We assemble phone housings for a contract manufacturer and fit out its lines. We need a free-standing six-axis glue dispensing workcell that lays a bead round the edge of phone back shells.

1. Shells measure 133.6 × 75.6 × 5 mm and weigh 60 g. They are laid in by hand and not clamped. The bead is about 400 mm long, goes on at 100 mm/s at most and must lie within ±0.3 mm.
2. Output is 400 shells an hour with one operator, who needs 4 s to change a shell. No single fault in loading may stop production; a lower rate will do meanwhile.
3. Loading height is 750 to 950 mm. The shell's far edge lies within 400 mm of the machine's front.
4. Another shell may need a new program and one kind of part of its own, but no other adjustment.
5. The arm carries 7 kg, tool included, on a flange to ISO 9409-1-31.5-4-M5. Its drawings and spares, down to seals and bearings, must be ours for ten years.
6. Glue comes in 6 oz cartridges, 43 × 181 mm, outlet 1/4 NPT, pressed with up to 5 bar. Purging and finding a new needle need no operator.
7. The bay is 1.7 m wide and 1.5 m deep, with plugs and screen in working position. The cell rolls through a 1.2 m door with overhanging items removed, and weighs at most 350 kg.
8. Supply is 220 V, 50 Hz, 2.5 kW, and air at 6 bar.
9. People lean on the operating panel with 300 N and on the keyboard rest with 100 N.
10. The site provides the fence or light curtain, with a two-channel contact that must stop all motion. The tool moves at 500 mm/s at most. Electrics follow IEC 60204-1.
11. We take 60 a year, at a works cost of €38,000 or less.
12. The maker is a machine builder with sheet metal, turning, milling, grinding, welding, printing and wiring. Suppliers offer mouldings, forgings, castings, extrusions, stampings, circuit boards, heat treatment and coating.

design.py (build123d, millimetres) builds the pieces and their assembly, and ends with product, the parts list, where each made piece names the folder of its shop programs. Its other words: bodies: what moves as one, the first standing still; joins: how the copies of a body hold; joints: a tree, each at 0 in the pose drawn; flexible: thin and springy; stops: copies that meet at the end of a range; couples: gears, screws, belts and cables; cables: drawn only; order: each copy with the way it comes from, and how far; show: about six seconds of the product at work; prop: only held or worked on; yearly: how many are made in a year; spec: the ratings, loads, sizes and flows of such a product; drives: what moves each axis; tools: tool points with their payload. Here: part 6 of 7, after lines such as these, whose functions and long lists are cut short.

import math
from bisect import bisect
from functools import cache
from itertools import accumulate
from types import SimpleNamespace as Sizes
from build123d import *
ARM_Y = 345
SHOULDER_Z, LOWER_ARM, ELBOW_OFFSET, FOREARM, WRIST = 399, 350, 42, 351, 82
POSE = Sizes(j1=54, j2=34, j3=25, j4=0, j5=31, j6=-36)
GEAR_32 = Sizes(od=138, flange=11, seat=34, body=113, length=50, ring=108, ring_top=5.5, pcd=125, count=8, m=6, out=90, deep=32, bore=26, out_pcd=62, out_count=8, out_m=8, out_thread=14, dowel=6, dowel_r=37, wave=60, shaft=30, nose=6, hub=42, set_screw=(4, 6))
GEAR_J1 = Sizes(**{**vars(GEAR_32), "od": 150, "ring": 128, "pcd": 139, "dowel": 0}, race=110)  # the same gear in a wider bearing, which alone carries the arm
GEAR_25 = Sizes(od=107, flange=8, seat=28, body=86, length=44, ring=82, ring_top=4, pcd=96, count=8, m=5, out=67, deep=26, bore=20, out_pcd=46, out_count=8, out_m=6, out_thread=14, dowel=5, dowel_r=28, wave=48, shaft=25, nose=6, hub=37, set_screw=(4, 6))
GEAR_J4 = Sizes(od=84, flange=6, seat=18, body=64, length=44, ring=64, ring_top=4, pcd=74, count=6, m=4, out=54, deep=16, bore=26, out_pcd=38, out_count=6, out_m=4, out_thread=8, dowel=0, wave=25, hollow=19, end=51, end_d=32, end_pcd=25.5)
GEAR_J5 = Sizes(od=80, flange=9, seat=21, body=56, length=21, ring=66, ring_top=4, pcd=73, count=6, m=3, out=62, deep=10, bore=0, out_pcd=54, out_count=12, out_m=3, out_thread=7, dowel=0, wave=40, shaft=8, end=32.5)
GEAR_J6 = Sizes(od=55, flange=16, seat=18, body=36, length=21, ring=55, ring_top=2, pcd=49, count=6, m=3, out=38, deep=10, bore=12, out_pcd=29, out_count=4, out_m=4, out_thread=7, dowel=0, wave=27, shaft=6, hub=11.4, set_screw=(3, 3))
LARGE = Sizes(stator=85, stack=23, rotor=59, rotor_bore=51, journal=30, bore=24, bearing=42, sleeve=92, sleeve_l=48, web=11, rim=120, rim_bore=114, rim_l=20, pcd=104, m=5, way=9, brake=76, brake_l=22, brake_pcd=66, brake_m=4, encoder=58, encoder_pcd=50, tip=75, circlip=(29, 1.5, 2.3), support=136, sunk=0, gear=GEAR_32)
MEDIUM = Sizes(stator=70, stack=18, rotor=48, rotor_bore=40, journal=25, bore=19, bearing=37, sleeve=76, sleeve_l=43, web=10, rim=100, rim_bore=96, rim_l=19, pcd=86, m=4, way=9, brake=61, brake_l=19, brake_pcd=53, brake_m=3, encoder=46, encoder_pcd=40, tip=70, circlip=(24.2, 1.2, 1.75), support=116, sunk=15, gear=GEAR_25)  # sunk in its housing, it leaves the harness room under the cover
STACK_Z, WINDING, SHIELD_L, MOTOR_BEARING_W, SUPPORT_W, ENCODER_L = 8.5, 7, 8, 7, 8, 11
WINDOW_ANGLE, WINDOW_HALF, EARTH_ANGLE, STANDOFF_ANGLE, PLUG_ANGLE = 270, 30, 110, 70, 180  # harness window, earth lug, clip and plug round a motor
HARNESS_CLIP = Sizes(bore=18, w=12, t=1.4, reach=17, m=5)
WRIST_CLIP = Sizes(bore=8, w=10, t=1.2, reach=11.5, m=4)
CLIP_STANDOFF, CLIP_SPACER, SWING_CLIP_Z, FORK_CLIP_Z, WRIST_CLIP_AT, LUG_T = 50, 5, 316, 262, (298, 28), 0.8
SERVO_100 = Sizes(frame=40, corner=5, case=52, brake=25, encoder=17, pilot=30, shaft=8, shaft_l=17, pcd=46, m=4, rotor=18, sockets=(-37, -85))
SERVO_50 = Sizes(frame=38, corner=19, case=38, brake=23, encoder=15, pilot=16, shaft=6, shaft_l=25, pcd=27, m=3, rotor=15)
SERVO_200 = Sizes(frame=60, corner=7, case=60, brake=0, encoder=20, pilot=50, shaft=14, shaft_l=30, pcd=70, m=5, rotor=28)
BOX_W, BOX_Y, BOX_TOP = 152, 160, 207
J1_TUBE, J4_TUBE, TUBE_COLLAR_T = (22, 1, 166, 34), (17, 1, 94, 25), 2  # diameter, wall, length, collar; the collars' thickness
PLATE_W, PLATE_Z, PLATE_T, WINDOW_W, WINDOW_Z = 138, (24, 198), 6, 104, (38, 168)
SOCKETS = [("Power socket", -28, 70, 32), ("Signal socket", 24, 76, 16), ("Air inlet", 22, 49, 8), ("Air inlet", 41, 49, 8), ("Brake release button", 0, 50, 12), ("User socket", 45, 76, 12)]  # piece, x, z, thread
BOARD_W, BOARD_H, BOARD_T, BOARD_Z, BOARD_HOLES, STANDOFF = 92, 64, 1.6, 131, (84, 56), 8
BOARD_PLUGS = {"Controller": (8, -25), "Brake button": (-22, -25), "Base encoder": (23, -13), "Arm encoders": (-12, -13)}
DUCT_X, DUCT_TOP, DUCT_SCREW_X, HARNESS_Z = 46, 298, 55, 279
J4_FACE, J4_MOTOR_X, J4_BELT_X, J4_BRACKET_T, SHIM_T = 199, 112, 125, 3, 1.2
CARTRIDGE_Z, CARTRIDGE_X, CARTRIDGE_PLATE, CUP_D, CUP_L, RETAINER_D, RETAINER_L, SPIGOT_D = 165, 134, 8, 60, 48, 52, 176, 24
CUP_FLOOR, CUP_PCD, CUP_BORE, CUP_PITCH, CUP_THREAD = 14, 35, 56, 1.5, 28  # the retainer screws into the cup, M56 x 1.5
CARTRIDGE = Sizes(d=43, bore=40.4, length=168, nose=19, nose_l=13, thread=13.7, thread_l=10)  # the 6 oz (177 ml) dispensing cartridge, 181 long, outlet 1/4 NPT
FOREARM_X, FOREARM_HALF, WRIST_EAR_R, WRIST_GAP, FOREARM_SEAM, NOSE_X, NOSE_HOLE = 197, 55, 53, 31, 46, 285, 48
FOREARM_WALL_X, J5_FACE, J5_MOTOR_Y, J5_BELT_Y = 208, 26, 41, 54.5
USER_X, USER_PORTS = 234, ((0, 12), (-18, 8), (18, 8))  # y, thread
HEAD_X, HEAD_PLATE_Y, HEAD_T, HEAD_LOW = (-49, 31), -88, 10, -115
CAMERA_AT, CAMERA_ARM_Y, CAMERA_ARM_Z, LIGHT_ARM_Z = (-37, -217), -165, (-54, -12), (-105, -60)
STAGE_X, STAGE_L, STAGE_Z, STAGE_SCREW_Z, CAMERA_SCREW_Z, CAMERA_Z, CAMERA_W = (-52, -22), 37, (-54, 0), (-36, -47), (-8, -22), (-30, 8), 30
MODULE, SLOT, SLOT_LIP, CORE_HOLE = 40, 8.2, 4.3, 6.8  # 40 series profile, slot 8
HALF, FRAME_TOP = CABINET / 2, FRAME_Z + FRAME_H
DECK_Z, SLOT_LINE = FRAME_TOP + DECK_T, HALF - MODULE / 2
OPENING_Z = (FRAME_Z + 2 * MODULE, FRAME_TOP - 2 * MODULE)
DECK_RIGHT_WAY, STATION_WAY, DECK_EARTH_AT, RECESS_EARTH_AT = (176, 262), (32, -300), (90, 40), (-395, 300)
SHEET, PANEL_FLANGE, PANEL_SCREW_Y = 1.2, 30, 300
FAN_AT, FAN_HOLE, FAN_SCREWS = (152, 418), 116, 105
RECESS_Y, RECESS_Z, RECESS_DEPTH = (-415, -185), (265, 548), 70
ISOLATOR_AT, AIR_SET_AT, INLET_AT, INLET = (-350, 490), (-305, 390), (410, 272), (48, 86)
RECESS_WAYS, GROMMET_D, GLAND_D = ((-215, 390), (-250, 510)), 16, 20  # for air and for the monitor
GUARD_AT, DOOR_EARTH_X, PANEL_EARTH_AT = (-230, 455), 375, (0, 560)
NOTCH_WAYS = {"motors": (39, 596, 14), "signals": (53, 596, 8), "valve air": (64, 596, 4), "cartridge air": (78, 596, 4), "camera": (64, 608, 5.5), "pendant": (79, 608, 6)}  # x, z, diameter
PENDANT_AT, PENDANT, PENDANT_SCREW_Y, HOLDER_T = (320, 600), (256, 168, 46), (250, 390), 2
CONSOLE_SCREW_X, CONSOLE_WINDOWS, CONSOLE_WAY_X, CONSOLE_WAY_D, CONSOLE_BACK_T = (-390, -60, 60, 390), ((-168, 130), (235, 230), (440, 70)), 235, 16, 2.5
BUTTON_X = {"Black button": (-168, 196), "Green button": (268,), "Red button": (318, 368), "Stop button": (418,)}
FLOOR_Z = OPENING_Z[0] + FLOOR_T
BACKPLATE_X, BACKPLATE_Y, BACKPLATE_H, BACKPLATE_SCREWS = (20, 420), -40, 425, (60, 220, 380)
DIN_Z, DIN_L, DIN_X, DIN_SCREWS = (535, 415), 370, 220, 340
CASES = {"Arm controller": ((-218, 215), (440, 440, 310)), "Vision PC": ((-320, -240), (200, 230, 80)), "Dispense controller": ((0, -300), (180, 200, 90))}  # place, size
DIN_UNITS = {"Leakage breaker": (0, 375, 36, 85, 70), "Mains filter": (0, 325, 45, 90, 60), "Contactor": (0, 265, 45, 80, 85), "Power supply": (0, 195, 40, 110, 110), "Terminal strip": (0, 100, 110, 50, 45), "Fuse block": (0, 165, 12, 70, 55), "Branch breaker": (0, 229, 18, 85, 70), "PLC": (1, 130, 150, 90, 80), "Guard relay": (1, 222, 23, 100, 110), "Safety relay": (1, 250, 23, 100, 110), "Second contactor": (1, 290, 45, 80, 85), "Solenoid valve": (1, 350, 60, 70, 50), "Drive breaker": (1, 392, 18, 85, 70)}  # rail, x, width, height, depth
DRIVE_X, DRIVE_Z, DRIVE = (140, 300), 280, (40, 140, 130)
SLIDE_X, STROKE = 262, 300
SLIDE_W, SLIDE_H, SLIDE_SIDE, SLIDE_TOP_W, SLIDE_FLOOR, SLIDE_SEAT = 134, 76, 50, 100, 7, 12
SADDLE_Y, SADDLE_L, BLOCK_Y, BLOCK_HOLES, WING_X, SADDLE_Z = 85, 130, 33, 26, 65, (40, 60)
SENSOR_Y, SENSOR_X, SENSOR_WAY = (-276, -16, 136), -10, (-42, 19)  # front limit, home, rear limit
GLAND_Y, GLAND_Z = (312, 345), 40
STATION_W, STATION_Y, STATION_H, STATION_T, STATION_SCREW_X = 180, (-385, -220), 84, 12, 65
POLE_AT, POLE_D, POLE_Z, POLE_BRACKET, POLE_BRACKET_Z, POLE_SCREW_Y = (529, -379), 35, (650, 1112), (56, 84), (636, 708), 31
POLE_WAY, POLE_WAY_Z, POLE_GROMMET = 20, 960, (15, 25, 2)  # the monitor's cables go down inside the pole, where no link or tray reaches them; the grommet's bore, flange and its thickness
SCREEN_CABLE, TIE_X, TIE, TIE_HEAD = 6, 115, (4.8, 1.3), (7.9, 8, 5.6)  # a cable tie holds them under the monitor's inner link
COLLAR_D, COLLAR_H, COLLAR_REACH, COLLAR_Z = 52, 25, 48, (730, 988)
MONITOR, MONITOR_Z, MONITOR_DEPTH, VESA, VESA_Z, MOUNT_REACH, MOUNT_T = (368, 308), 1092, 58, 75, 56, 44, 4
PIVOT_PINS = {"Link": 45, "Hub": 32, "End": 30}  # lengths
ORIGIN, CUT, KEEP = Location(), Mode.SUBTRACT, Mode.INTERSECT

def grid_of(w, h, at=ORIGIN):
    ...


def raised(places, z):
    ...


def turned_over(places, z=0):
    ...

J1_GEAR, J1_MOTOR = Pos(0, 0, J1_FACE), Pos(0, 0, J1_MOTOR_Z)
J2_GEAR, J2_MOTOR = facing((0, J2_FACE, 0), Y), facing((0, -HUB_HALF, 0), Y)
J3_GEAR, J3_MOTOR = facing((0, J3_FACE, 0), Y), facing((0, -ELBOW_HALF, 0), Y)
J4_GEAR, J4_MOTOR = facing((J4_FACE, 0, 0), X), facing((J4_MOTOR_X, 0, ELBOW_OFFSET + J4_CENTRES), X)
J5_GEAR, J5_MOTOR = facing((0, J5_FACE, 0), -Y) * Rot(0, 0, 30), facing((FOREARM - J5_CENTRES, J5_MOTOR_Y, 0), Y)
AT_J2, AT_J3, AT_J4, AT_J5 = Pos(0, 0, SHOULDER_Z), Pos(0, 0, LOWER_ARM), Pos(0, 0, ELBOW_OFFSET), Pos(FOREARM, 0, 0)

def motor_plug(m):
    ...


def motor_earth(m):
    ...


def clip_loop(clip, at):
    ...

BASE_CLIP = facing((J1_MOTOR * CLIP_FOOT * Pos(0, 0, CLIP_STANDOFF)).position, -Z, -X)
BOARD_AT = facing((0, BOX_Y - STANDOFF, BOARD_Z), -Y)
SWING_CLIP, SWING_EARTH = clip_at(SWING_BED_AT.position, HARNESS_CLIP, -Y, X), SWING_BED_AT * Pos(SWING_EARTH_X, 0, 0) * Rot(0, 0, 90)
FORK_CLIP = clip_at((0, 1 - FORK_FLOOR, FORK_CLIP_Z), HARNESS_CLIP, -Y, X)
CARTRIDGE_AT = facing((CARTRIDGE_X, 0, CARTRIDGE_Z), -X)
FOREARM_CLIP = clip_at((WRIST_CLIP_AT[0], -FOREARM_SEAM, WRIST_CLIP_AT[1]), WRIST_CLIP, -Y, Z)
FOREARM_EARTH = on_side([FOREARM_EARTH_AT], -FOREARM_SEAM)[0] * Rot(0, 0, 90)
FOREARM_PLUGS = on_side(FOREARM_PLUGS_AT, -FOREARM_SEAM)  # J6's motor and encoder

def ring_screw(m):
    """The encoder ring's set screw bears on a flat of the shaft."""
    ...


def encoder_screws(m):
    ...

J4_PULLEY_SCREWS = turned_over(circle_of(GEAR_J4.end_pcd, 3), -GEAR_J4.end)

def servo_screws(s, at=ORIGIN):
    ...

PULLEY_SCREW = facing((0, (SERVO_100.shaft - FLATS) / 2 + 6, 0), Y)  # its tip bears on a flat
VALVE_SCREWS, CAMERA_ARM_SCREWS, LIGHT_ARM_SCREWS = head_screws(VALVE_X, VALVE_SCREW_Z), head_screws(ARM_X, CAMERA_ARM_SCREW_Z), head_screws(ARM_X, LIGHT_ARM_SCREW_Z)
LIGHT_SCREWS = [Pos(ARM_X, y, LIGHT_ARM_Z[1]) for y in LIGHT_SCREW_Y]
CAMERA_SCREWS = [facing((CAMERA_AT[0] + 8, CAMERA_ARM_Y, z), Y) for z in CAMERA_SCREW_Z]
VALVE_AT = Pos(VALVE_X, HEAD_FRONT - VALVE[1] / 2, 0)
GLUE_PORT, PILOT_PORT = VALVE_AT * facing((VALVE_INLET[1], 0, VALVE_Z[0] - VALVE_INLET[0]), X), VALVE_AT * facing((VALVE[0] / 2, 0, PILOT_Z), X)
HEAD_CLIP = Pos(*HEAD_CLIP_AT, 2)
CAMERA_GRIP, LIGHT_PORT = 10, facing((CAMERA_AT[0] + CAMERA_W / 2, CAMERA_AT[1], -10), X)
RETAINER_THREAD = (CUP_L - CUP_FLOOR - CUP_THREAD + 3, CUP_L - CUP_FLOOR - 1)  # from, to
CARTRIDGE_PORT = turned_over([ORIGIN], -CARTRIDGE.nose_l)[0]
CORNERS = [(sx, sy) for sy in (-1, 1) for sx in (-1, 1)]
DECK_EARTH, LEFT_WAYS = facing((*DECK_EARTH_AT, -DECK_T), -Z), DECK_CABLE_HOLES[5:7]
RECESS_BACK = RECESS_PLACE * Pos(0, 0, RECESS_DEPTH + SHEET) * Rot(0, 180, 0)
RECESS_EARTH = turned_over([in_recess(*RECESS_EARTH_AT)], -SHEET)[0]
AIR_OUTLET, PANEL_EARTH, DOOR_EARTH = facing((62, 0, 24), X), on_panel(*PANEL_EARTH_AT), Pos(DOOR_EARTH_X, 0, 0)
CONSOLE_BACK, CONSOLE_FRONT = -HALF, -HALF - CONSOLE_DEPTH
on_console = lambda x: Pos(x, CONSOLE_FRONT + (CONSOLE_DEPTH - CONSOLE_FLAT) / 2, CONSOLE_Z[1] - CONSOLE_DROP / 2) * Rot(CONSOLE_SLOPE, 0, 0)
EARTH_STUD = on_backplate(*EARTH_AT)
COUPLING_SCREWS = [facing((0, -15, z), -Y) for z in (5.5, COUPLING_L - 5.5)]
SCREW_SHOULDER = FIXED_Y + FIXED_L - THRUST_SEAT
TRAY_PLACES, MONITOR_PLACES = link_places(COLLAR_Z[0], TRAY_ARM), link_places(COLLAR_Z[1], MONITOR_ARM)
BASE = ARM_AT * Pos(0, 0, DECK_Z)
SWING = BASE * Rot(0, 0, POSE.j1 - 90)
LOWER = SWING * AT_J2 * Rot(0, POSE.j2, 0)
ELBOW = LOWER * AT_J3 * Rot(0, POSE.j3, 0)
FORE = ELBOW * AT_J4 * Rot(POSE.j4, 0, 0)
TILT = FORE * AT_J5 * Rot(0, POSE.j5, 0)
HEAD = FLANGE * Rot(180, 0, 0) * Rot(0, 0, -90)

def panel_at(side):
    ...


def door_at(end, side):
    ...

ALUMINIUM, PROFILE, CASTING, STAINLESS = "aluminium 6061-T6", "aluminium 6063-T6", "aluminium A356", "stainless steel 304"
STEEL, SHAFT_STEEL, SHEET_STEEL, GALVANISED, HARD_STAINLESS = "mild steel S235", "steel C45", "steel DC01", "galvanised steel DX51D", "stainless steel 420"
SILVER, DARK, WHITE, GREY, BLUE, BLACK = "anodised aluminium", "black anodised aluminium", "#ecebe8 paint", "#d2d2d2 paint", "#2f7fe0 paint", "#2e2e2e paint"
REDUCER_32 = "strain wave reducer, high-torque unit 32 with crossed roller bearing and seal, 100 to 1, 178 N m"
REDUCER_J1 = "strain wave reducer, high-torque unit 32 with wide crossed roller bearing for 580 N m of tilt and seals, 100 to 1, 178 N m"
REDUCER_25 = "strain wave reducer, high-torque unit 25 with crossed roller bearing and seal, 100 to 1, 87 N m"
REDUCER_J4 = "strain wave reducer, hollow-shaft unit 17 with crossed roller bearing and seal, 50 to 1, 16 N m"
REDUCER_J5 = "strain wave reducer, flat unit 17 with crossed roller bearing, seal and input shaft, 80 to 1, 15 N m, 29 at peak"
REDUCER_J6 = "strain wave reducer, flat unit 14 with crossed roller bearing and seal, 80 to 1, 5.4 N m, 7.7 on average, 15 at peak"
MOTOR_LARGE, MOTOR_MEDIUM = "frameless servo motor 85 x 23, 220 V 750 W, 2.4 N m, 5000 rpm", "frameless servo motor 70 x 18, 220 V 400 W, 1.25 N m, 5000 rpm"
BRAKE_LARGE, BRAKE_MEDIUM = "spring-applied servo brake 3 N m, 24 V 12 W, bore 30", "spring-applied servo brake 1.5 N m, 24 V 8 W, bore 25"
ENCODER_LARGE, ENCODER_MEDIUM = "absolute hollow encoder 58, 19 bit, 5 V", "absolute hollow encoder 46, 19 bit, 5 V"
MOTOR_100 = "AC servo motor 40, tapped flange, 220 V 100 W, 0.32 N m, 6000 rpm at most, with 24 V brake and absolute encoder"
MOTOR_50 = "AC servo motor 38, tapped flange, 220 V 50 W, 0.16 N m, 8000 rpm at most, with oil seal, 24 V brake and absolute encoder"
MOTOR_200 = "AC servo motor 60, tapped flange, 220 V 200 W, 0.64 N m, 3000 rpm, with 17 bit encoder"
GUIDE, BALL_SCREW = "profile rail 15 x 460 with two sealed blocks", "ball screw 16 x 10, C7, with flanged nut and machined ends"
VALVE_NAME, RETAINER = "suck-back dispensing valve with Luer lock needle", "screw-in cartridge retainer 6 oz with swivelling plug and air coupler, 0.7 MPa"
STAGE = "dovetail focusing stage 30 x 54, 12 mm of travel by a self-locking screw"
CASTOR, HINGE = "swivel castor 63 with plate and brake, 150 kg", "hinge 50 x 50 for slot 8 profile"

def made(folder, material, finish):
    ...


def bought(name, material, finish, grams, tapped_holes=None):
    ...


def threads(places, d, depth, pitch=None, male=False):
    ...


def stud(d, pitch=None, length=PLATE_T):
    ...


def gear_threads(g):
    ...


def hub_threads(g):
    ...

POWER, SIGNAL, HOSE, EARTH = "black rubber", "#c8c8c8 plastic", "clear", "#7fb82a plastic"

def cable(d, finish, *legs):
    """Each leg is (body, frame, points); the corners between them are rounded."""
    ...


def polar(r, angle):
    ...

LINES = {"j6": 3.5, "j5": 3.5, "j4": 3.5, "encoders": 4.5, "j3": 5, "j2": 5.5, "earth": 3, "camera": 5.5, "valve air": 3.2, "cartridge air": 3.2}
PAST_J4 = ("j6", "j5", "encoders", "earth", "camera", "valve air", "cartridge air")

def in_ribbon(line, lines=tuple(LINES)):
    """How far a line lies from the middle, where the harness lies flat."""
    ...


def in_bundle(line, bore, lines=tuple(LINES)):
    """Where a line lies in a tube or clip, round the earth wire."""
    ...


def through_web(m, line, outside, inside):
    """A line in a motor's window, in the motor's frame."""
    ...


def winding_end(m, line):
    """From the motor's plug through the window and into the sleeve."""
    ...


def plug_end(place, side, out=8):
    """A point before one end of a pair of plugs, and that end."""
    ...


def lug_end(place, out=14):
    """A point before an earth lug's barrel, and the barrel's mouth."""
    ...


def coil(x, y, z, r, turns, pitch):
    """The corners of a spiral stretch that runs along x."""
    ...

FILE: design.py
def strand(line):
    """The way of one line of the arm's harness, one stretch after the other."""
    (u, v), across, (p, q) = in_bundle(line, HARNESS_CLIP.bore), in_ribbon(line), in_bundle(line, J4_TUBE[0] - 2 * J4_TUBE[1] - 1, PAST_J4)
    tube = J4_FACE - FOREARM_WALL_X - TUBE_COLLAR_T + J4_TUBE[2]
    base, swing, fork = (clip_loop(HARNESS_CLIP, at) for at in (BASE_CLIP, SWING_CLIP * Pos(0, 0, CLIP_SPACER), FORK_CLIP * Pos(0, 0, CLIP_SPACER)))
    return Sizes(
        j1=[("frame", BASE, [(base.X + u, base.Y + 30, base.Z + v), (u, v, base.Z + v)]), ("swing", SWING, [(u, v, HARNESS_Z + v), (u, swing.Y - v, HARNESS_Z + v), (u, swing.Y - v, swing.Z + 14), (across, -99, swing.Z + 42), (across, -99, SHOULDER_Z)])],
        j2=[("lower arm", LOWER * J2_MOTOR, through_web(LARGE, line, -49, 32))],
        trunk=[("lower arm", LOWER, [(across - 16, -14, 105), (across - 16, -20, 140), (across - 16, -62, 174), (across - 16, -84, 212), (u, fork.Y - v, fork.Z - 16), (u, fork.Y - v, fork.Z + 14), (across, -88, fork.Z + 46), (across, -88, LOWER_ARM)])],
        j3=[("elbow", ELBOW * J3_MOTOR, through_web(MEDIUM, line, -36, 32))],
        j4=[("elbow", ELBOW, [(48, p - 18, 52 + q)]), ("elbow", ELBOW * AT_J4 * J4_GEAR, [(p, q, -tube - 24)]), ("forearm", FORE * J4_GEAR, [(p, q, 22)])],
    )


def wire_arm():
    socket = lambda n: [("frame", BASE, [(SOCKETS[n][1], BOX_Y + y, SOCKETS[n][2]) for y in (-8 * (n == 0), -40)])]
    board = lambda plug, way=1: [("frame", BASE * BOARD_AT, [(*BOARD_PLUGS[plug], z) for z in (8, 36)][::way])]
    to_forearm = lambda s: s.j1 + s.j2 + s.trunk + s.j3 + s.j4
    j6, j5, j4, bus, j3, j2, wire, user, valve_air, glue_air = map(strand, LINES)
    motor = lambda body, frame, *points: [(body, frame, list(points))]
    to_plug = lambda m, z: [(*polar(m.pcd / 2 - 4, 140), z), *plug_end(motor_plug(m), 1)]
    servo = lambda k, out=14: [(0, -SERVO_100.frame / 2 - y, SERVO_100.sockets[k]) for y in (out, -2)]
    wrist = clip_loop(WRIST_CLIP, FOREARM_CLIP)
    to_wrist = lambda k: [(284, wrist.Y, wrist.Z + 2 - 4 * k), (wrist.X + 18, wrist.Y, wrist.Z + 2 - 4 * k), (FOREARM + 2 - 4 * k, -52, 0)]
    built = [("frame", BASE * J1_MOTOR, LARGE), ("lower arm", LOWER * J2_MOTOR, LARGE), ("elbow", ELBOW * J3_MOTOR, MEDIUM)]
    j4_motor, j5_motor = ("elbow", ELBOW * J4_MOTOR), ("forearm", FORE * J5_MOTOR * Rot(0, 0, -90))
    cable(LINES["j2"], POWER, *socket(0), *motor(*built[0][:2], *to_plug(LARGE, -40)))
    cable(LINES["j2"], POWER, *socket(0), *j2.j1[:1], ("swing", SWING, j2.j1[1][2][:-1]), *motor(*built[1][:2], *to_plug(LARGE, -40)))
    cable(LINES["j3"], POWER, *socket(0), *j3.j1, *j3.j2, ("lower arm", LOWER, j3.trunk[0][2][:-1]), *motor(*built[2][:2], *to_plug(MEDIUM, -32)))
    cable(LINES["j4"], POWER, *socket(0), *j4.j1, *j4.j2, *j4.trunk, *j4.j3, *motor("elbow", ELBOW, (48, -14, 52)), *motor(*j4_motor, *servo(0)))
    cable(LINES["j5"], POWER, *socket(0), *to_forearm(j5), *motor(*j5_motor, *servo(0, 10)))
    cable(LINES["j6"], POWER, *socket(0), *to_forearm(j6), *motor("forearm", FORE, (221, -52, -24), (262, -52, -30), *plug_end(FOREARM_PLUGS[0], -1, 14)))
    cable(LINES["j6"], POWER, *motor("forearm", FORE, *plug_end(FOREARM_PLUGS[0], 1, 4)[::-1], *to_wrist(0)), *motor("wrist", TILT, (2, -22, 0), (22, -21, 2)))
    for (body, frame, m), line in zip(built, ("j2", "j2", "j3")):
        cable(LINES[line] - 1, POWER, *motor(body, frame, *winding_end(m, line)))  # the winding's three leads
        cable(2, POWER, *motor(body, frame, *plug_end(motor_plug(m), -1, 5)[::-1], *[(*polar(m.brake / 2 + r, 215), m.sunk - m.web - m.brake_l + 2) for r in (5, 0)]))  # brake pair

    # Earth, from lug to lug, and on to the motor of J6
    d = LINES["earth"]
    lug = lambda n, way=1: motor(*built[n][:2], *[(*polar(built[n][2].pcd / 2, EARTH_ANGLE - 28), (-46, -46, -34)[n]), *lug_end(motor_earth(built[n][2]), 5)][::way])
    on_swing = lambda way: motor("swing", SWING, *[(4, -84, SWING_CLIP_Z - 20), *lug_end(SWING_EARTH, 4)][::way])
    cable(d, EARTH, *socket(0), *lug(0))
    cable(d, EARTH, *lug(0, -1), *wire.j1[:1], ("swing", SWING, wire.j1[1][2][:2]), *on_swing(1))
    cable(d, EARTH, *on_swing(-1), ("swing", SWING, wire.j1[1][2][2:]), *lug(1))
    cable(d, EARTH, *lug(1, -1), *wire.j2, *wire.trunk, *lug(2))
    cable(d, EARTH, *lug(2, -1), *wire.j3, *wire.j4, *motor("forearm", FORE, (221, -50, -36), *lug_end(FOREARM_EARTH)))
    clipped = [(WRIST_CLIP_AT[0] + x, -54, WRIST_CLIP_AT[1]) for x in (-22, 18)]
    cable(2, EARTH, *motor("forearm", FORE, *lug_end(FOREARM_EARTH)[::-1], *clipped, (FOREARM + 7, -53, 4)), *motor("wrist", TILT, (7, -18.6, 4)))

    # Encoders: their cable sheds one pair at the plug of each
    level = lambda m: m.sunk - m.web - m.brake_l - ENCODER_L / 2
    head_of = lambda m, out: [(0, -m.encoder / 2 - out, level(m)), (0, -m.encoder / 2, level(m))]
    d = LINES["encoders"]
    cable(6, SIGNAL, *socket(1), *board("Controller", -1))
    cable(4, SIGNAL, *socket(4), *board("Brake button", -1))
    cable(3.5, SIGNAL, *board("Base encoder"), *motor(*built[0][:2], (-50, 60, -44), (-50, -50, -44), *head_of(LARGE, 22)))
    cable(d, SIGNAL, *board("Arm encoders"), *bus.j1, *motor(*built[1][:2], (0, -LARGE.encoder / 2 - 12, -49), *head_of(LARGE, 12)))
    cable(d, SIGNAL, *motor(*built[1][:2], head_of(LARGE, 0)[1], *through_web(LARGE, "encoders", level(LARGE), 32)), *bus.trunk, *motor(*built[2][:2], (0, -MEDIUM.encoder / 2 - 12, -36), *head_of(MEDIUM, 12)))
    cable(d, SIGNAL, *motor(*built[2][:2], head_of(MEDIUM, 0)[1], *through_web(MEDIUM, "encoders", level(MEDIUM), 32)), *motor(*j4_motor, *servo(1, 16)))
    cable(d, SIGNAL, *motor(*j4_motor, *servo(1, 16)[::-1]), *bus.j4[1:], *motor(*j5_motor, *servo(1, 10)))
    cable(3.5, SIGNAL, *motor(*j5_motor, *servo(1, 10)[::-1]), *motor("forearm", FORE, (226, -52, -30), (296, -55, -34), (310, -55, -26), *plug_end(FOREARM_PLUGS[1], -1, 2)))
    cable(3.5, SIGNAL, *motor("forearm", FORE, *plug_end(FOREARM_PLUGS[1], 1, 2)[::-1], (300, -56, 13), (284, -56, 16), *to_wrist(1)), *motor("wrist", TILT, (-2, -22, 0), (-25, -20, 0)))

    # User lines: inside to the forearm's top, then outside to head and cartridge.
    # Each has a spiral stretch beside the left cover, which pays out what its axes wind up: J4 0.3 m, J5 0.15 m and J6 0.3 m
    for n, way, port, line, finish in ((5, user, 0, "camera", SIGNAL), (2, valve_air, 1, "valve air", HOSE), (3, glue_air, 2, "cartridge air", HOSE)):
        y = USER_PORTS[port][0]
        cable(LINES[line], finish, *socket(n), *to_forearm(way), *motor("forearm", FORE, (222, y, 27), (USER_X, y, 36), (USER_X, y, FOREARM_HALF - 2 - PLATE_T)))
    out = lambda port, top, *points: ("forearm", FORE, [(USER_X, USER_PORTS[port][0], top), (USER_X, USER_PORTS[port][0], top + 18), *points])
    loop = clip_loop(HARNESS_CLIP, HEAD_CLIP)
    head = lambda k, *points: ("flange", HEAD, [(loop.X + u + x, loop.Y + y, loop.Z + v + z) for u, v in [polar(5, 120 * k)] for x, y, z in ((40, 40, 14), (0, 22, 0), (0, -34, 0))] + list(points))
    port = lambda place, *along: [tuple((place * Pos(0, 0, z)).position) for z in along]
    cable(LINES["camera"], SIGNAL, out(0, 75, (240, 60, 84), *coil(258, 88, 44, 19, 5, 7), (350, 84, 30), (418, 70, 38)), head(1, (-10, -150, 56)), ("camera", HEAD, [(*CAMERA_AT, 56), (*CAMERA_AT, CAMERA_Z[1] + 8)]))
    cable(4, SIGNAL, ("camera", HEAD, port(LIGHT_PORT, 6, 35)), ("flange", HEAD, [(CAMERA_AT[0] + 50, CAMERA_AT[1], LIGHT_ARM_Z[0] + 6)]))
    cable(4, HOSE, out(1, 67, (226, 20, 100), (250, 64, 96), *coil(300, 82, 4, 14, 7, 5), (356, 78, 10), (414, 72, 16)), head(2, (54, VALVE_AT.position.Y, 10), *port(PILOT_PORT, 30, 8)))
    cable(4, HOSE, out(2, 67, (226, 64, 70), *coil(214, 84, 14, 14, 5, -5)), ("elbow", ELBOW, [(150, 72, 110), (100, 44, 150), (-140, 36, 160), (-140, 0, CARTRIDGE_Z)]), ("cartridge", ELBOW * CARTRIDGE_AT, [(0, 0, CUP_FLOOR + RETAINER_L + 56)]))
    cable(6, HOSE, ("cartridge", ELBOW * CARTRIDGE_AT * Pos(0, 0, CUP_FLOOR), port(CARTRIDGE_PORT, 16, 52)), ("forearm", FORE, [(216, 70, 96), *coil(230, 112, -4, 21, 7, 8), (366, 96, 0), (428, 76, 0)]), head(0, (74, VALVE_AT.position.Y, 14), *port(GLUE_PORT, 42, 8)))


def wire_cabinet():
    run = lambda d, finish, *points: cable(d, finish, ("frame", ORIGIN, points))
    low, top, over = DIN_Z[1] - 62, OPENING_Z[1] - 14, OPENING_Z[1] + 14  # lanes under the DIN rails, under the frame's rails and over the backplate

    def terminal(name, side, x=0, lane=30):
        """A unit's upper or lower terminal, and a point on the lane beyond it."""
        row, at, w, h, depth = DIN_UNITS[name]
        return [(at + x, BACKPLATE_Y - 0.35 * depth, DIN_Z[row] + side * (h / 2 + z)) for z in (0, lane)]

    def link(d, finish, a, b, *between):
        run(d, finish, *a, *between, *b[::-1])

    def front(name, x, out=40):
        (cx, cy), (w, d, h) = CASES[name]
        return [(cx + w / 4 + x, cy - d / 2 - y, FLOOR_Z + h / 2) for y in (8 * (abs(x) == 20), out)]

    def rear(name, x):
        (cx, cy), (w, d, h) = CASES[name]
        return [(cx + x, cy + d / 2 + y, FLOOR_Z + h / 2) for y in (0, 40)]

    drive = lambda n, z: [(DRIVE_X[n], BACKPLATE_Y - DRIVE[2] - y, DRIVE_Z + z) for y in (10, 40 + z / 4)]
    strip = lambda side, x, lane=24: terminal("Terminal strip", side, x, lane)
    plc = lambda side, x: terminal("PLC", side, x, 18)
    ahead = lambda name, x: (DIN_UNITS[name][1] + x, BACKPLATE_Y - 125, (DIN_Z[0] + DIN_Z[1]) / 2)

    # Mains
    isolator = lambda z: [(x, ISOLATOR_AT[0], ISOLATOR_AT[1] + z) for x in (HALF - RECESS_DEPTH - 40, 350)]
    link(8, POWER, [(x, *INLET_AT) for x in (HALF - 28, 440)], isolator(-5), (440, -140, INLET_AT[1]), (370, -230, 320))
    link(8, POWER, isolator(5), terminal("Leakage breaker", 1, lane=38), (375, -200, top))
    link(7, POWER, terminal("Leakage breaker", -1), terminal("Mains filter", -1))
    link(7, POWER, terminal("Mains filter", 1), strip(1, 48, 50))
    link(7, POWER, strip(1, 38, 54), terminal("Branch breaker", 1, 0, 46))
    link(6, POWER, terminal("Branch breaker", -1, 0, 22), strip(-1, 30, 40))
    link(6, POWER, strip(1, 18, 30), terminal("Power supply", 1, -10, 24))
    link(7, POWER, strip(1, 28, 45), terminal("Drive breaker", 1, 0, 16), (200, -110, top), (402, -125, top), (402, -125, DIN_Z[1] + 60))
    link(6, POWER, terminal("Drive breaker", -1, 0, 24), terminal("Contactor", 1, 0, 26), (392, -150, low), (265, -165, low), (265, -165, DIN_Z[0] + 66))
    link(6, POWER, terminal("Contactor", -1, 0, 16), terminal("Second contactor", 1, 0, 16))
    link(7, POWER, strip(-1, -48), front("Arm controller", 20, 60), (-10, -70, 480))
    link(6, POWER, strip(-1, -38), rear("Vision PC", 60), (0, -90, 470))
    link(6, POWER, strip(-1, -28), rear("Dispense controller", -40), (30, -130, 470))
    bond, left_bond = panel_at(1) * RECESS_BACK * RECESS_EARTH, panel_at(-1) * PANEL_EARTH * Pos(0, 0, SHEET)
    link(3, EARTH, [(x, INLET_AT[0], INLET_AT[1] - 18) for x in (HALF - 28, 446)], strip(-1, 50, 46), (446, -110, INLET_AT[1] - 18), (446, -110, 466), (150, -110, 466))
    link(3, EARTH, strip(1, -50, 66), lug_end(EARTH_STUD, 30)[::-1])
    link(3, EARTH, strip(1, -22, over - DIN_Z[0] - 25), lug_end(Pos(0, 0, DECK_Z) * DECK_EARTH, 24)[::-1])
    link(3, EARTH, strip(-1, 42, 30), lug_end(bond, 24)[::-1], (142, -140, 480), (400, -400, 340))
    link(3, EARTH, lug_end(EARTH_STUD, 30)[::-1], lug_end(left_bond, 24)[::-1], (0, -60, top), (-440, -60, top))
    for end, side in CORNERS:  # each door's wire hangs in a loop across its hinge
        name, frame = door_at(end, side)
        lane = [(side * 400, end * 455, 330), (side * 450, end * 450, 530)] + [(440, 0, top), (400, -160, top), (380, -300, 340)] * (end > 0 and side > 0)
        cable(3, EARTH, (name, frame, lug_end(DOOR_EARTH * Pos(0, 0, SHEET), 24)[::-1] + [(DOOR_EARTH_X, 40, 30)]), ("frame", ORIGIN, (lane[:1] if end < 0 < side else lane) + lug_end(bond if side > 0 else left_bond, 24)))
    for n in (0, 1):
        link(6, POWER, terminal("Second contactor", -1, 16 * n - 8, 14), drive(n, 40), (282 + 16 * n, -205, low + 8))

    # 24 V, stop circuit and signals
    link(4, SIGNAL, terminal("Power supply", 1, 10, 14), terminal("Fuse block", 1, 0, 34))
    link(5, SIGNAL, terminal("Fuse block", -1, 0, 24), strip(-1, 20, 40))
    link(4, SIGNAL, strip(-1, 0), plc(1, -20))
    link(4, SIGNAL, strip(-1, 10, 30), terminal("Safety relay", 1, -5, 14), ahead("Power supply", 0))
    link(4, SIGNAL, terminal("Safety relay", 1, -9, 10), terminal("Guard relay", 1, 7, 10))
    link(4, SIGNAL, terminal("Safety relay", 1, 5, 12), terminal("Contactor", -1, 18, 16))  # coil and mirror contact
    link(4, SIGNAL, terminal("Safety relay", 1, 9, 12), terminal("Second contactor", 1, -16, 22))
    link(5, SIGNAL, [(x, *GUARD_AT) for x in (HALF - RECESS_DEPTH - 8, 380)], terminal("Guard relay", 1, -5, 14), (217, -190, DIN_Z[1] + 64))
    for n in (0, 1):  # torque off
        link(4, SIGNAL, terminal("Guard relay", -1, 10 * n - 5, 10), drive(n, 10), (217 + 10 * n, -205, low))
    link(4, SIGNAL, terminal("Safety relay", -1, 0, 16), front("Arm controller", 85), (220, -200, low), (0, -170, low))
    link(4, SIGNAL, plc(-1, 65), terminal("Solenoid valve", -1, -20, 24), (260, -100, low + 2))
    link(4, SIGNAL, plc(-1, -65), rear("Vision PC", 30), (0, -80, low))
    link(4, SIGNAL, rear("Vision PC", 0), front("Arm controller", -80))
    link(4, SIGNAL, plc(-1, -55), front("Arm controller", 65, 50), (0, -95, low + 6))
    for n in (0, 1):
        link(4, SIGNAL, plc(-1, 40 + 10 * n), drive(n, 0), (185 + 10 * n, -200, low))
    for side in (-1, 1):
        fan = [(side * x, side * FAN_AT[0], FAN_AT[1] + 58) for x in (HALF - SHEET - 25, HALF - 60)]
        link(4, SIGNAL, strip(1, -40 + 6 * side, 60), fan, (side * (HALF - 60), -70, top))

    # Console: every operator's cable passes the front rail
    way = (CONSOLE_WAY_X, FRAME_TOP - MODULE)
    for k, (name, x) in enumerate((name, x) for name, row in BUTTON_X.items() for x in row):
        u, v = polar(4.5, 60 * k)
        back = [tuple((on_console(x) * Pos(0, 0, -z)).position) for z in (40, 56)]
        end = terminal("Safety relay", 1, 0, 12) if name == "Stop button" else plc(1, 10 * k)
        link(4, SIGNAL, back, end, (way[0] + u, CONSOLE_BACK - 28, way[1] + v), (way[0] + u, MODULE - HALF + 40, way[1] + v), (end[1][0], -160, end[1][2]))

    # Shuttles, and the needle finder
    for n, side in enumerate((-1, 1)):
        x0, z = side * SLIDE_X, DECK_Z + GLAND_Z
        plug, wall = x0 - SLIDE_W / 2 - 46, x0 - SLIDE_W / 2 + PLATE_T
        for k, y in enumerate(GLAND_Y):
            down = LEFT_WAYS[k] if side < 0 else (DECK_RIGHT_WAY[0], DECK_RIGHT_WAY[1] + 4 - 8 * k)
            above = [(down[0], y, z), (*down, z - 22)] if side < 0 else [(plug - 14 - 6 * k, y, z), (plug - 14 - 6 * k, down[1], z), (*down, z)]
            under = [(*down, top - 6 * k), (down[0], -70, top - 6 * k)] if side < 0 else [(*down, over + 6 * k), (down[0], -70, over + 6 * k), (220, -200, top)]
            link(4.5, SIGNAL, [(plug, y, z)], drive(n, -40 + 8 * k), *above, *under)
            run(4.5, POWER, (wall, y, z), (x0 - SERVO_200.frame / 2 + k, y, z))
        for k, y in enumerate(SENSOR_Y):
            lane, hole = (x0 - 22 - 2 * k, DECK_Z + 9.5), (x0 + SENSOR_WAY[0] - 2 + 2 * k, DECK_Z + SENSOR_WAY[1])
            run(2, SIGNAL, (x0 + SENSOR_X - 5, y, DECK_Z + 11), (lane[0], y + 14, lane[1]), (lane[0], 212, lane[1]), (lane[0], 228, hole[1]), (hole[0], 248, hole[1]), (hole[0], 325, hole[1]), (wall + 14, GLAND_Y[1], z - 3), (wall, GLAND_Y[1], z - 2))
        link(4, SIGNAL, drive(n, -30), plc(-1, -40 + 10 * n), (90 + 10 * n, -200, low))
    link(4, SIGNAL, [(*STATION_WAY, z) for z in (DECK_Z + STATION_H, top)], plc(1, -40), (90, -160, DIN_Z[1] + 63))

    # Arm and pendant, through the rear door's notch
    outside = ARM_Y + BOX_Y + PLATE_T
    ends = [front("Arm controller", x, 36) for x in (-20, -50)] + [terminal("Solenoid valve", 1, 10), rear("Dispense controller", 40)]
    ends.append(rear("Vision PC", -30))
    for k, ((lane, notch, d), (piece, x, z, thread), finish, length) in enumerate(zip(NOTCH_WAYS.values(), SOCKETS[:4] + SOCKETS[5:], (POWER, POWER, HOSE, HOSE, SIGNAL), (60, 50, 24, 24, 22))):
        y = outside + length + 3.5 * d
        inside = [(ends[k][1][0], ends[k][1][1], notch - 20)] if k < 2 else [(lane, 60, over), (lane, -170, over), (ends[k][1][0], -170, 480)] if k < 4 else [(-80, -20, notch - 8), (*ends[k][1][:2], 520)]
        link(d, finish, [(x, at, DECK_Z + z) for at in (outside + length, y)], ends[k], (lane, y, notch), (lane, 300, notch), *inside)
    lane, notch, d = NOTCH_WAYS["pendant"]
    link(d, POWER, [(HALF + 30, PENDANT_AT[0] + y, PENDANT_AT[1] + 60) for y in (186, 215)], front("Arm controller", 45, 30), (lane, HALF + 35, notch), (lane, 300, notch), (-63, -35, notch - 22))

    # Through the recess: air from the air set, and the monitor's cables
    (air_y, air_z), (screen_y, screen_z), back = *RECESS_WAYS, HALF - RECESS_DEPTH
    outlet = lambda s: [(back + 24, AIR_SET_AT[0] + y, air_z + 4 * s) for y in (74, air_y - AIR_SET_AT[0])]
    passing = lambda k: [(x, air_y + u, air_z + v) for u, v in [polar(2.6, 90 + 120 * k)] for x in (back + 8, back - 30)]
    link(4, HOSE, outlet(-1), terminal("Solenoid valve", -1, 10), *passing(1))
    link(4, HOSE, outlet(1), front("Dispense controller", 20), *passing(2), (200, -440, 260))
    link(4, SIGNAL, [(back + 24, AIR_SET_AT[0] + y, air_z + 12) for y in (48, air_y - AIR_SET_AT[0])], terminal("Safety relay", -1, 7, 22), *passing(0), (257, -200, low - 6))
    for s, end in ((-1, [(0, -430, 330), *front("Vision PC", 20)[::-1]]), (1, [(90, -150, 470), *strip(-1, -18)[::-1]])):  # video and mains
        r, apart, z = SCREEN_CABLE / 2, 3.5 * s, screen_z + 3.5 * s
        # A loop hangs on each side of the tie, for the arm's three pivots; both stay above the keyboard
        screen = ("monitor", MONITOR_PLACES[-1], [(10 * s - 80, y - MOUNT_REACH, h) for y, h in ((0, 20), (30, 20), (30, -150 - apart))])
        tied = ("monitor inner link", MONITOR_PLACES[1], [(TIE_X + 45, r * s, -96 - apart), (TIE_X + 45, r * s, -r), (TIE_X - 25, r * s, -r), (TIE_X - 50, r * s, -80)])
        pole = ("frame", Pos(*POLE_AT), [(-apart, COLLAR_REACH + 8 + 2 * s, POLE_WAY_Z), (-apart, -6, POLE_WAY_Z), (-apart, 0, POLE_BRACKET_Z[0] - 30)])
        cable(SCREEN_CABLE, POWER, screen, tied, pole, ("frame", ORIGIN, [(HALF + 20 - apart, screen_y, z), (back - 60, screen_y, z), *end]))


wire_arm()
wire_cabinet()

# The needle's way round the workpiece on each shuttle, as J1 to J6; it leans outward along the two long sides
BEADS = {
    "right": [(46.9, 30.8, 29, 0, 30.1, -43.1), (46.9, 37.9, 28.9, 0, 23.2, -43.1), (51.8, 41.9, 20.5, -6.9, 32.6, -32.2), (47.7, 46.5, 10.8, -9.5, 39.7, -34.6), (42.2, 49.5, 4.3, -6.8, 40.5, -42.4), (37.3, 45.6, 12.2, 0, 32.1, -52.7), (31.6, 42.8, 18.9, 11.9, 25.7, -69), (34.1, 38.3, 29.4, 23.8, 18.7, -78.3), (40.8, 35, 36.1, 17.2, 15.6, -65.6), (46.9, 37.9, 28.9, 0, 23.2, -43.1), (46.9, 24.8, 28.1, 0, 37.1, -43.1)],
    "left": [(-48, 31.8, 27.3, 0, 30.9, -138), (-48, 38.7, 27.1, 0, 24.1, -138), (-42.2, 35.5, 34.7, -15.9, 16.4, -117.1), (-35.5, 38.6, 28.1, -22.5, 19.4, -104.5), (-32.9, 43.2, 17.5, -11.4, 26.4, -112.8), (-38.4, 46.4, 10.6, 0, 33, -128.4), (-43.2, 50.5, 2.3, 6.6, 41.4, -138.3), (-48.7, 47.7, 8.8, 9.1, 40.6, -146), (-52.8, 42.9, 18.5, 6.6, 33.5, -148.4), (-48, 38.7, 27.1, 0, 24.1, -138), (-48, 25.9, 26.4, 0, 37.7, -138)],
}


def arm_at(angles):
    return {name: round(a - drawn, 1) for (name, drawn), a in zip(vars(POSE).items(), angles)}


SHOW = [
    {"move": {**arm_at(BEADS["right"][0]), "left shuttle": STROKE}, "seconds": 0.8},
    *({"move": arm_at(angles), "seconds": 0.25} for angles in BEADS["right"][1:]),
    {"move": {**arm_at(BEADS["left"][0]), "left shuttle": 0, "right shuttle": STROKE}, "seconds": 1.1},
    *({"move": arm_at(angles), "seconds": 0.25} for angles in BEADS["left"][1:]),
    {"move": {**arm_at(vars(POSE).values()), "right shuttle": 0}, "seconds": 1.1},
]

product = {
    "name": "Six-axis glue dispensing cell with two shuttles",
    "yearly": 60,
    "pieces": {
        "Post": made("post", PROFILE, SILVER),
        "Side rail": made("side_rail", PROFILE, SILVER),
        "Front rail": made("front_rail", PROFILE, SILVER),
        "Console rail": made("console_rail", PROFILE, SILVER),
        "Deck": made("deck", ALUMINIUM, SILVER),
        "Backing plate": made("backing_plate", STEEL, "zinc steel"),
        "Foot plate": made("foot_plate", STEEL, BLACK),
        "Backplate bar": made("backplate_bar", GALVANISED, "zinc steel"),
        "Floor": made("floor", GALVANISED, "zinc steel"),
        "Backplate": made("backplate", GALVANISED, "zinc steel"),
        "Left panel": made("left_panel", SHEET_STEEL, GREY),
        "Right panel": made("right_panel", SHEET_STEEL, GREY),
        "Recess": made("recess", SHEET_STEEL, GREY),
        "Door": made("door", SHEET_STEEL, GREY),
        "Notched door": made("notched_door", SHEET_STEEL, GREY),
        "Pendant holder": made("pendant_holder", SHEET_STEEL, GREY),
        "Console hood": made("console_hood", SHEET_STEEL, BLUE),
        "Console back": made("console_back", SHEET_STEEL, BLUE),
        "Console end": made("console_end", SHEET_STEEL, BLUE),
        "Base": made("base", CASTING, WHITE),
        "Connector plate": made("connector_plate", ALUMINIUM, WHITE),
        "Measuring board": made("measuring_board", "FR4", "green"),
        "J1 cable tube": made("j1_cable_tube", HARD_STAINLESS, "stainless steel"),
        "Swing": made("swing", CASTING, WHITE),
        "Swing cover": made("swing_cover", "PA12", WHITE),
        "Harness duct": made("harness_duct", "PA12", WHITE),
        "Mark plate": made("mark_plate", ALUMINIUM, WHITE),
        "Zero lug": made("zero_lug", "PA12", WHITE),
        "Lower arm": made("lower_arm", CASTING, WHITE),
        "Left arm cover": made("left_arm_cover", "PA12", WHITE),
        "Right arm cover": made("right_arm_cover", "PA12", WHITE),
        "Elbow housing": made("elbow_housing", CASTING, WHITE),
        "Elbow cover": made("elbow_cover", "PA12", WHITE),
        "J4 motor bracket": made("j4_motor_bracket", SHEET_STEEL, "zinc steel"),
        "J4 shim": made("j4_shim", STAINLESS, "stainless steel"),
        "J4 cable tube": made("j4_cable_tube", STAINLESS, "stainless steel"),
        "Forearm": made("forearm", CASTING, WHITE),
        "Forearm cover": made("forearm_cover", "PA12", WHITE),
        "J5 motor plate": made("j5_motor_plate", ALUMINIUM, SILVER),
        "J5 input cover": made("j5_input_cover", ALUMINIUM, SILVER),
        "Wrist body": made("wrist_body", ALUMINIUM, WHITE),
        "Trunnion": made("trunnion", SHAFT_STEEL, "blackened steel"),
        "J6 adapter": made("j6_adapter", ALUMINIUM, SILVER),
        "Tool flange": made("tool_flange", "stainless steel 303", "stainless steel"),
        "Large motor housing": made("large_motor_housing", SHAFT_STEEL, "blackened steel"),
        "Large motor shield": made("large_motor_shield", SHAFT_STEEL, "blackened steel"),
        "Large rotor shaft": made("large_rotor_shaft", SHAFT_STEEL, "blackened steel"),
        "Medium motor housing": made("medium_motor_housing", SHAFT_STEEL, "blackened steel"),
        "Medium motor shield": made("medium_motor_shield", SHAFT_STEEL, "blackened steel"),
        "Medium rotor shaft": made("medium_rotor_shaft", SHAFT_STEEL, "blackened steel"),
        "Cartridge bracket": made("cartridge_bracket", ALUMINIUM, SILVER),
        "Cartridge cup": made("cartridge_cup", ALUMINIUM, SILVER),
        "Tool adapter": made("tool_adapter", ALUMINIUM, SILVER),
        "Head plate": made("head_plate", ALUMINIUM, SILVER),
        "Camera arm": made("camera_arm", ALUMINIUM, SILVER),
        "Light arm": made("light_arm", ALUMINIUM, SILVER),
        "Slide base": made("slide_base", PROFILE, SILVER),
        "Slide cover": made("slide_cover", PROFILE, SILVER),
        "Motor cover": made("motor_cover", PROFILE, SILVER),
        "Front plate": made("front_plate", ALUMINIUM, SILVER),
        "Rear plate": made("rear_plate", ALUMINIUM, SILVER),
        "Slide motor plate": made("slide_motor_plate", ALUMINIUM, SILVER),
        "Fixed block": made("fixed_block", ALUMINIUM, DARK),
        "Floating block": made("floating_block", ALUMINIUM, DARK),
        "Bearing retainer": made("bearing_retainer", STEEL, "blackened steel"),
        "Saddle": made("saddle", ALUMINIUM, SILVER),
        "Carriage plate": made("carriage_plate", ALUMINIUM, SILVER),
        "Fixture": made("fixture", "phenolic laminate", "#e07a36 plastic"),
        "Station wall": made("station_wall", ALUMINIUM, SILVER),
        "Station top": made("station_top", ALUMINIUM, SILVER),
        "Cup block": made("cup_block", "acetal (POM)", "white plastic"),
        "Pole": made("pole", STEEL, BLACK),
        "Pole bracket": made("pole_bracket", ALUMINIUM, SILVER),
        "Collar": made("collar", ALUMINIUM, BLACK),
        "Swing link": made("swing_link", ALUMINIUM, BLACK),
        "Tray link": made("tray_link", ALUMINIUM, BLACK),
        "Tray hub": made("tray_hub", ALUMINIUM, BLACK),
        "Tray": made("tray", SHEET_STEEL, BLACK),
        "Monitor mount": made("monitor_mount", SHEET_STEEL, BLACK),
        "J1 reducer housing": bought(REDUCER_J1, "alloy steel", "grey steel", 1950),
        "J1 reducer output": bought(REDUCER_J1, "bearing steel", "steel", 1650, gear_threads(GEAR_J1)),
        "J1 reducer wave generator": bought(REDUCER_J1, "alloy steel", "steel", 300, hub_threads(GEAR_J1)),

        "J1 reducer seal": bought(REDUCER_J1, "rubber FKM", "black rubber", 3),
        "Reducer 32 housing": bought(REDUCER_32, "alloy steel", "grey steel", 1750),
        "Reducer 32 output": bought(REDUCER_32, "bearing steel", "steel", 1150, gear_threads(GEAR_32)),
        "Reducer 32 wave generator": bought(REDUCER_32, "alloy steel", "steel", 300, hub_threads(GEAR_32)),
        "Reducer 25 housing": bought(REDUCER_25, "alloy steel", "grey steel", 820),
        "Reducer 25 output": bought(REDUCER_25, "bearing steel", "steel", 520, gear_threads(GEAR_25)),
        "Reducer 25 wave generator": bought(REDUCER_25, "alloy steel", "steel", 160, hub_threads(GEAR_25)),
        "J4 reducer housing": bought(REDUCER_J4, "alloy steel", "grey steel", 660),
        "J4 reducer output": bought(REDUCER_J4, "bearing steel", "steel", 220, gear_threads(GEAR_J4)),
        "J4 reducer wave generator": bought(REDUCER_J4, "alloy steel", "steel", 120, threads(J4_PULLEY_SCREWS, 3, 6)),
        "J5 reducer housing": bought(REDUCER_J5, "alloy steel", "grey steel", 250),
        "J5 reducer output": bought(REDUCER_J5, "bearing steel", "steel", 200, gear_threads(GEAR_J5)),
        "J5 reducer wave generator": bought(REDUCER_J5, "alloy steel", "steel", 70),
        "J5 reducer bearing inner ring": bought(REDUCER_J5, "bearing steel", "steel", 1.3),
        "J5 reducer bearing outer ring": bought(REDUCER_J5, "bearing steel", "steel", 2.5),
        "J6 reducer housing": bought(REDUCER_J6, "alloy steel", "grey steel", 220),
        "J6 reducer output": bought(REDUCER_J6, "bearing steel", "steel", 80, gear_threads(GEAR_J6)),
        "J6 reducer wave generator": bought(REDUCER_J6, "alloy steel", "steel", 25, hub_threads(GEAR_J6)),
        "Large stator": bought(MOTOR_LARGE, "laminated silicon steel", "copper", 600),
        "Large rotor": bought(MOTOR_LARGE, "steel ring with neodymium magnets", "nickel", 125),
        "Medium stator": bought(MOTOR_MEDIUM, "laminated silicon steel", "copper", 340),
        "Medium rotor": bought(MOTOR_MEDIUM, "steel ring with neodymium magnets", "nickel", 78),
        "Large brake": bought(BRAKE_LARGE, "steel", "zinc steel", 480, threads(encoder_screws(LARGE), 3, 7)),
        "Large brake disc": bought(BRAKE_LARGE, "steel", "black linings", 70),
        "Medium brake": bought(BRAKE_MEDIUM, "steel", "zinc steel", 260, threads(encoder_screws(MEDIUM), 3, 7)),
        "Medium brake disc": bought(BRAKE_MEDIUM, "steel", "black linings", 40),
        "Large encoder": bought(ENCODER_LARGE, "PBT-GF30", "black plastic", 28),
        "Large encoder ring": bought(ENCODER_LARGE, "steel", "steel", 30, threads(raised([ring_screw(LARGE)], 3.4), 3, 7.4)),
        "Medium encoder": bought(ENCODER_MEDIUM, "PBT-GF30", "black plastic", 18),
        "Medium encoder ring": bought(ENCODER_MEDIUM, "steel", "steel", 18, threads(raised([ring_screw(MEDIUM)], 0.9), 3, 4.9)),
        "Servo 100 stator": bought(MOTOR_100, "aluminium", "black paint", 330, threads(servo_screws(SERVO_100), 4, 8)),
        "Servo 100 rotor": bought(MOTOR_100, "steel", "steel", 90),
        "Servo 100 brake": bought(MOTOR_100, "steel", "black paint", 190),
        "Servo 100 encoder": bought(MOTOR_100, "PBT-GF30", "red plastic", 30),
        "Servo 50 stator": bought(MOTOR_50, "aluminium", "black paint", 190, threads(servo_screws(SERVO_50), 3, 8)),
        "Servo 50 rotor": bought(MOTOR_50, "steel", "steel", 45),
        "Servo 50 brake": bought(MOTOR_50, "steel", "black paint", 140),
        "Servo 50 encoder": bought(MOTOR_50, "PBT-GF30", "red plastic", 22),
        "Servo 200 stator": bought(MOTOR_200, "aluminium", "black paint", 540, threads(servo_screws(SERVO_200), 5, 8)),
        "Servo 200 rotor": bought(MOTOR_200, "steel", "steel", 230),
        "Servo 200 encoder": bought(MOTOR_200, "PBT-GF30", "red plastic", 60),
        "Motor pulley": bought("timing pulley 3M, 25 teeth, bore 8 with flats, for a set screw", "aluminium", "aluminium", 9, threads(raised([PULLEY_SCREW], 2.5), 3, 8.5)),
        "J5 pulley": bought("timing pulley 3M, 40 teeth, bore 8 with flats, for a set screw", "aluminium", "aluminium", 24, threads(raised([PULLEY_SCREW], 9.5), 3, 15.5)),
        "J4 pulley": bought("timing pulley 3M, 40 teeth, bore 19, bolted hub with 32 pilot recess", "aluminium", "aluminium", 45),
        "J4 belt": bought("timing belt 3M-192, 6 wide", "rubber CR", "black rubber", 3),
        "J5 belt": bought("timing belt 3M-318, 6 wide", "rubber CR", "black rubber", 5),
        "Swing seal": bought("axial lip seal 194 x 206 x 5", "rubber NBR", "black rubber", 12),
        "Stop pad": bought("buffer sleeve 10 x 16 x 12, 95 Shore A", "TPU", "black rubber", 2),
        "Large shaft seal": bought("radial shaft seal 30 x 37 x 4", "rubber FKM", "black rubber", 2),
        "Large O-ring": bought("O-ring 60 x 2.5", "rubber NBR", "black rubber", 1),
        "Large hub O-ring": bought("O-ring 27.5 x 1.5", "rubber FKM", "black rubber", 0.3),
        "Large bearing shim": bought("shim ring 37 x 41 x 0.15, from a set in steps of 0.01", "spring steel", "steel", 0.3),
        "Large wave washer": {**bought("wave spring washer 35.4 x 41.4 x 0.3, free height 3, 100 N at 1.5", "spring steel", "blackened steel", 1), "flexible": True},
        "Large circlip": {**bought("shaft circlip without lugs, SW 30 x 1.5, groove 29 x 1.6", "spring steel", "blackened steel", 2.5), "flexible": True},
        "Large window liner": bought("grommet strip, cut to length", "PA6", "black plastic", 0.8),
        "Medium shaft seal": bought("radial shaft seal 25 x 32 x 4", "rubber FKM", "black rubber", 2),
        "Medium O-ring": bought("O-ring 48 x 2.5", "rubber NBR", "black rubber", 1),
        "Medium hub O-ring": bought("O-ring 22.5 x 1.5", "rubber FKM", "black rubber", 0.3),
        "Medium bearing shim": bought("shim ring 32 x 36 x 0.15, from a set in steps of 0.01", "spring steel", "steel", 0.3),
        "Medium wave washer": {**bought("wave spring washer 30.4 x 36.4 x 0.3, free height 3, 100 N at 1.5", "spring steel", "blackened steel", 1), "flexible": True},
        "Medium circlip": {**bought("shaft circlip without lugs, SW 25 x 1.2, groove 24.2 x 1.3", "spring steel", "blackened steel", 1.3), "flexible": True},
        "Medium window liner": bought("grommet strip, cut to length", "PA6", "black plastic", 0.8),
        "Nose plug": bought("snap-in hole plug 48", "PA6", "white plastic", 4),
        "Clamp hole plug": bought("blanking plug for a 6.6 hole", "LDPE", "white plastic", 0.2),
        "Cable bush": bought("cable bush 16 x 40, grommet with flange", "PA6", "black plastic", 3),
        "Large bush": bought("cable bush 9 x 24, grommet with flange", "PA6", "black plastic", 0.3),
        "J1 tube bush": bought("cable bush 20 x 8, grommet with flange", "PA6", "black plastic", 0.4),
        "J4 tube bush": bought("cable bush 15 x 8, grommet with flange", "PA6", "black plastic", 0.3),
        "Left deck bush": bought("cable bush 13 x 15, grommet with flange", "PA6", "black plastic", 0.8),
        "Right deck bush": bought("cable bush 20 x 15, grommet with flange", "PA6", "black plastic", 1.2),
        "Grommet": bought("rubber grommet 16 x 12", "rubber NBR", "black rubber", 1.2),
        "Cable clamp": bought("split cable clamp for six cables, strain relief", "PA6", "black plastic", 70),
        "Cable gland": bought("cable gland M20 with a split insert for two cables", "PA6", "black plastic", 10, stud(GLAND_D, 1.5, 8)),
        "Gland nut": bought("lock nut M20 x 1.5", "PA6", "black plastic", 2, threads([Pos(0, 0, 5)], GLAND_D, 5, 1.5)),
        "Guard socket": bought("safety socket M12 with plug, 8 poles, for the fence switch or light curtain", "zinc", "nickel", 20, stud(12, 1, 8)),
        "Guard socket nut": bought("lock nut M12 x 1", "brass", "nickel", 3, threads([Pos(0, 0, 4)], 12, 4, 1)),
        "Edge trim": bought("clip-on edge trim for 1.2 mm sheet, grommet strip", "TPE", "black rubber", 3),
        "Harness clip": bought("cable clamp, P-clip 18", "PA6", "black plastic", 1.8),
        "Wrist clip": bought("cable clamp, P-clip 8", "PA6", "black plastic", 0.7),
        "Plug pair": bought("keyed plug and socket, 6 poles, 300 V 13 A, screw mount", "PA6-GF30 V0", "black plastic", 4),
        "Spacer": bought("spacer 5.3 x 10 x 5", "aluminium", "aluminium", 0.8),
        "Clip standoff": bought("hexagon standoff M5 x 50, male and female", "steel", "zinc steel", 21, stud(5, length=7) + threads([Pos(0, 0, CLIP_STANDOFF)], 5, 10)),
        "Link bush": bought("flanged plain bush 16 x 18 x 20", "phosphor bronze", "bronze", 11),
        "End bush": bought("flanged plain bush 16 x 18 x 5", "phosphor bronze", "bronze", 4),
        "Link pin": bought("dowel with thread M8, ISO 8735, 16 x 45", "bearing steel", "steel", 65, threads([Pos(0, 0, PIVOT_PINS["Link"])], 8, 14)),
        "Hub pin": bought("dowel with thread M8, ISO 8735, 16 x 32", "bearing steel", "steel", 45, threads([Pos(0, 0, PIVOT_PINS["Hub"])], 8, 14)),
        "End pin": bought("dowel with thread M8, ISO 8735, 16 x 30", "bearing steel", "steel", 42, threads([Pos(0, 0, PIVOT_PINS["End"])], 8, 14)),
        "Socket nut": bought("lock nut M32 x 1.5", "brass", "nickel", 14, threads([Pos(0, 0, 5)], 32, 5, 1.5)),
        "Rear plug": bought("snap-in hole plug 34", "PA6", "black plastic", 3),
        "Power socket": bought("motor power socket M32 with plug, 30 poles and earth, 400 V 10 A", "zinc", "nickel", 260, stud(32, 1.5, 14)),
        "Signal socket": bought("signal socket M16 with plug, 19 poles", "zinc", "nickel", 70, stud(16, 1.5)),
        "Air inlet": bought("push-in bulkhead fitting M8, air tubes 4 and 3.2", "brass", "nickel", 12, stud(8)),
        "Brake release button": bought("push button M12, 24 V 3 A, brake release", "stainless steel", "stainless steel", 10, stud(12, 1)),
        "User socket": bought("Ethernet socket M12 with plug, X-coded, 8 poles and screen", "zinc", "nickel", 20, stud(12, 1)),
        "Air outlet": bought("short push-in bulkhead fitting M8, air tubes 4 and 3.2", "brass", "nickel", 7, stud(8)),
        "Motor plug": bought("power socket M12 with plug, 3 poles and earth, 630 V 12 A", "PA6", "black plastic", 22, stud(12, 1)),
        "Encoder plug": bought("signal socket M12 with plug, 12 poles, 30 V", "PA6", "black plastic", 22, stud(12, 1)),
        "Standoff": bought("hexagon standoff M3 x 8, male and female", "brass", "brass", 1.5, stud(3, length=5) + threads([Pos(0, 0, STANDOFF)], 3, 6)),
        "Retainer": bought(RETAINER, "aluminium", WHITE, 150, threads([Pos(0, 0, RETAINER_THREAD[1])], CUP_BORE, RETAINER_THREAD[1] - RETAINER_THREAD[0], CUP_PITCH, male=True)),
        "Retainer plug": bought(RETAINER, "acetal (POM)", "white plastic", 23),
        "Air coupler": bought(RETAINER, "brass", "nickel", 35),
        "Cartridge": bought("glue cartridge 6 oz, 177 ml, 43 x 181, outlet 1/4 NPT, filled", "HDPE", "white plastic", 225, threads([CARTRIDGE_PORT], CARTRIDGE.thread, CARTRIDGE.thread_l + 1, 1.411)),
        "Retainer O-ring": bought("O-ring 36 x 2.65", "rubber NBR", "black rubber", 0.8),
        "Cartridge fitting": bought("compression fitting 1/4 NPT, glue hose 6 x 4, 1 MPa", "stainless steel 316", "stainless steel", 30, stud(CARTRIDGE.thread, 1.411, CARTRIDGE.thread_l)),
        "Valve body": bought(VALVE_NAME, "aluminium", "#2456b0 paint", 260, threads(raised(VALVE_SCREWS, -HEAD_T), 4, 9) + threads([PILOT_PORT], 5, 6)),
        "Valve knob": bought(VALVE_NAME, "stainless steel", "stainless steel", 40),
        "Valve nozzle": bought(VALVE_NAME, "stainless steel 316", "stainless steel", 90, threads([GLUE_PORT], 8, 8)),
        "Glue fitting": bought("compression fitting M8, glue hose 6 x 4, 1 MPa", "stainless steel 316", "stainless steel", 12, stud(8)),
        "Pilot fitting": bought("push-in fitting M5, air tube 4", "brass", "nickel", 4, stud(5, length=4)),
        "Focus stage": bought(STAGE, "aluminium", SILVER, 80),
        "Focus slide": bought(STAGE, "aluminium", SILVER, 60),
        "Camera": bought("GigE camera 30 x 30, C-mount, fed by PoE+, 3 W, with a switched 24 V 0.5 A output for its light", "aluminium", "#9a9a9a paint", 70, threads(raised(CAMERA_SCREWS, -STAGE_L), 3, 7) + threads(turned_over([Pos(*CAMERA_AT, CAMERA_Z[0] - 13)]), 25.4, 6, 0.794)),
        "Lens": bought("C-mount lens 25 mm", "aluminium", "black paint", 80, threads([Pos(0, 0, 4)], 25.4, 4, 0.794, male=True)),
        "Ring light": bought("LED ring light 140, 24 V 10 W", "aluminium", SILVER, 380, threads(raised(LIGHT_SCREWS, LIGHT_ARM_Z[0] - LIGHT_ARM_Z[1]), 4, 9)),
        "Guide rail": bought(GUIDE, "bearing steel", "blackened steel", 660),
        "Guide block": bought(GUIDE, "bearing steel", "blackened steel", 180, threads(grid_of(BLOCK_HOLES, BLOCK_HOLES), 4, 6)),
        "Ball screw": bought(BALL_SCREW, "bearing steel", "steel", 780, threads([Pos(0, 0, SCREW_SHOULDER + 28)], 12, 12, 1, male=True)),
        "Ball nut": bought(BALL_SCREW, "bearing steel", "steel", 240),
        "Lock nut": bought("precision lock nut M12 x 1", "steel", "blackened steel", 5, threads([Pos(0, 0, 8)], 12, 8, 1)),
        "Coupling": bought("flexible disc coupling 30 x 34, bores 10 and 14, for set screws", "aluminium", "aluminium", 48, threads(COUPLING_SCREWS, 4, 10)),
        "Buffer": bought("rubber buffer 14 x 22 with M5 stud", "rubber NBR", "black rubber", 6, stud(5, length=7)),
        "Limit sensor": bought("inductive sensor, flat, 5 mm on all metals, 24 V, PNP", "PBT-GF30", "black plastic", 6),
        "Workpiece": {**bought("phone back shell", "aluminium", "#b9bec2 paint", 60), "prop": True},
        "Needle sensor": bought("needle finder with two crossed light beams, 24 V", "aluminium", SILVER, 380),
        "Levelling foot": bought("levelling foot M16 x 90, base 80, 10 kN", "steel", "black paint", 420, threads([Pos(0, 0, 130)], 16, 90, male=True)),
        "Castor fork": bought(CASTOR, "steel", "black paint", 380),
        "Castor wheel": bought(CASTOR, "polyurethane", "black plastic", 110),
        "Frame leaf": bought(HINGE, "zinc", "#e6e6e6 paint", 45),
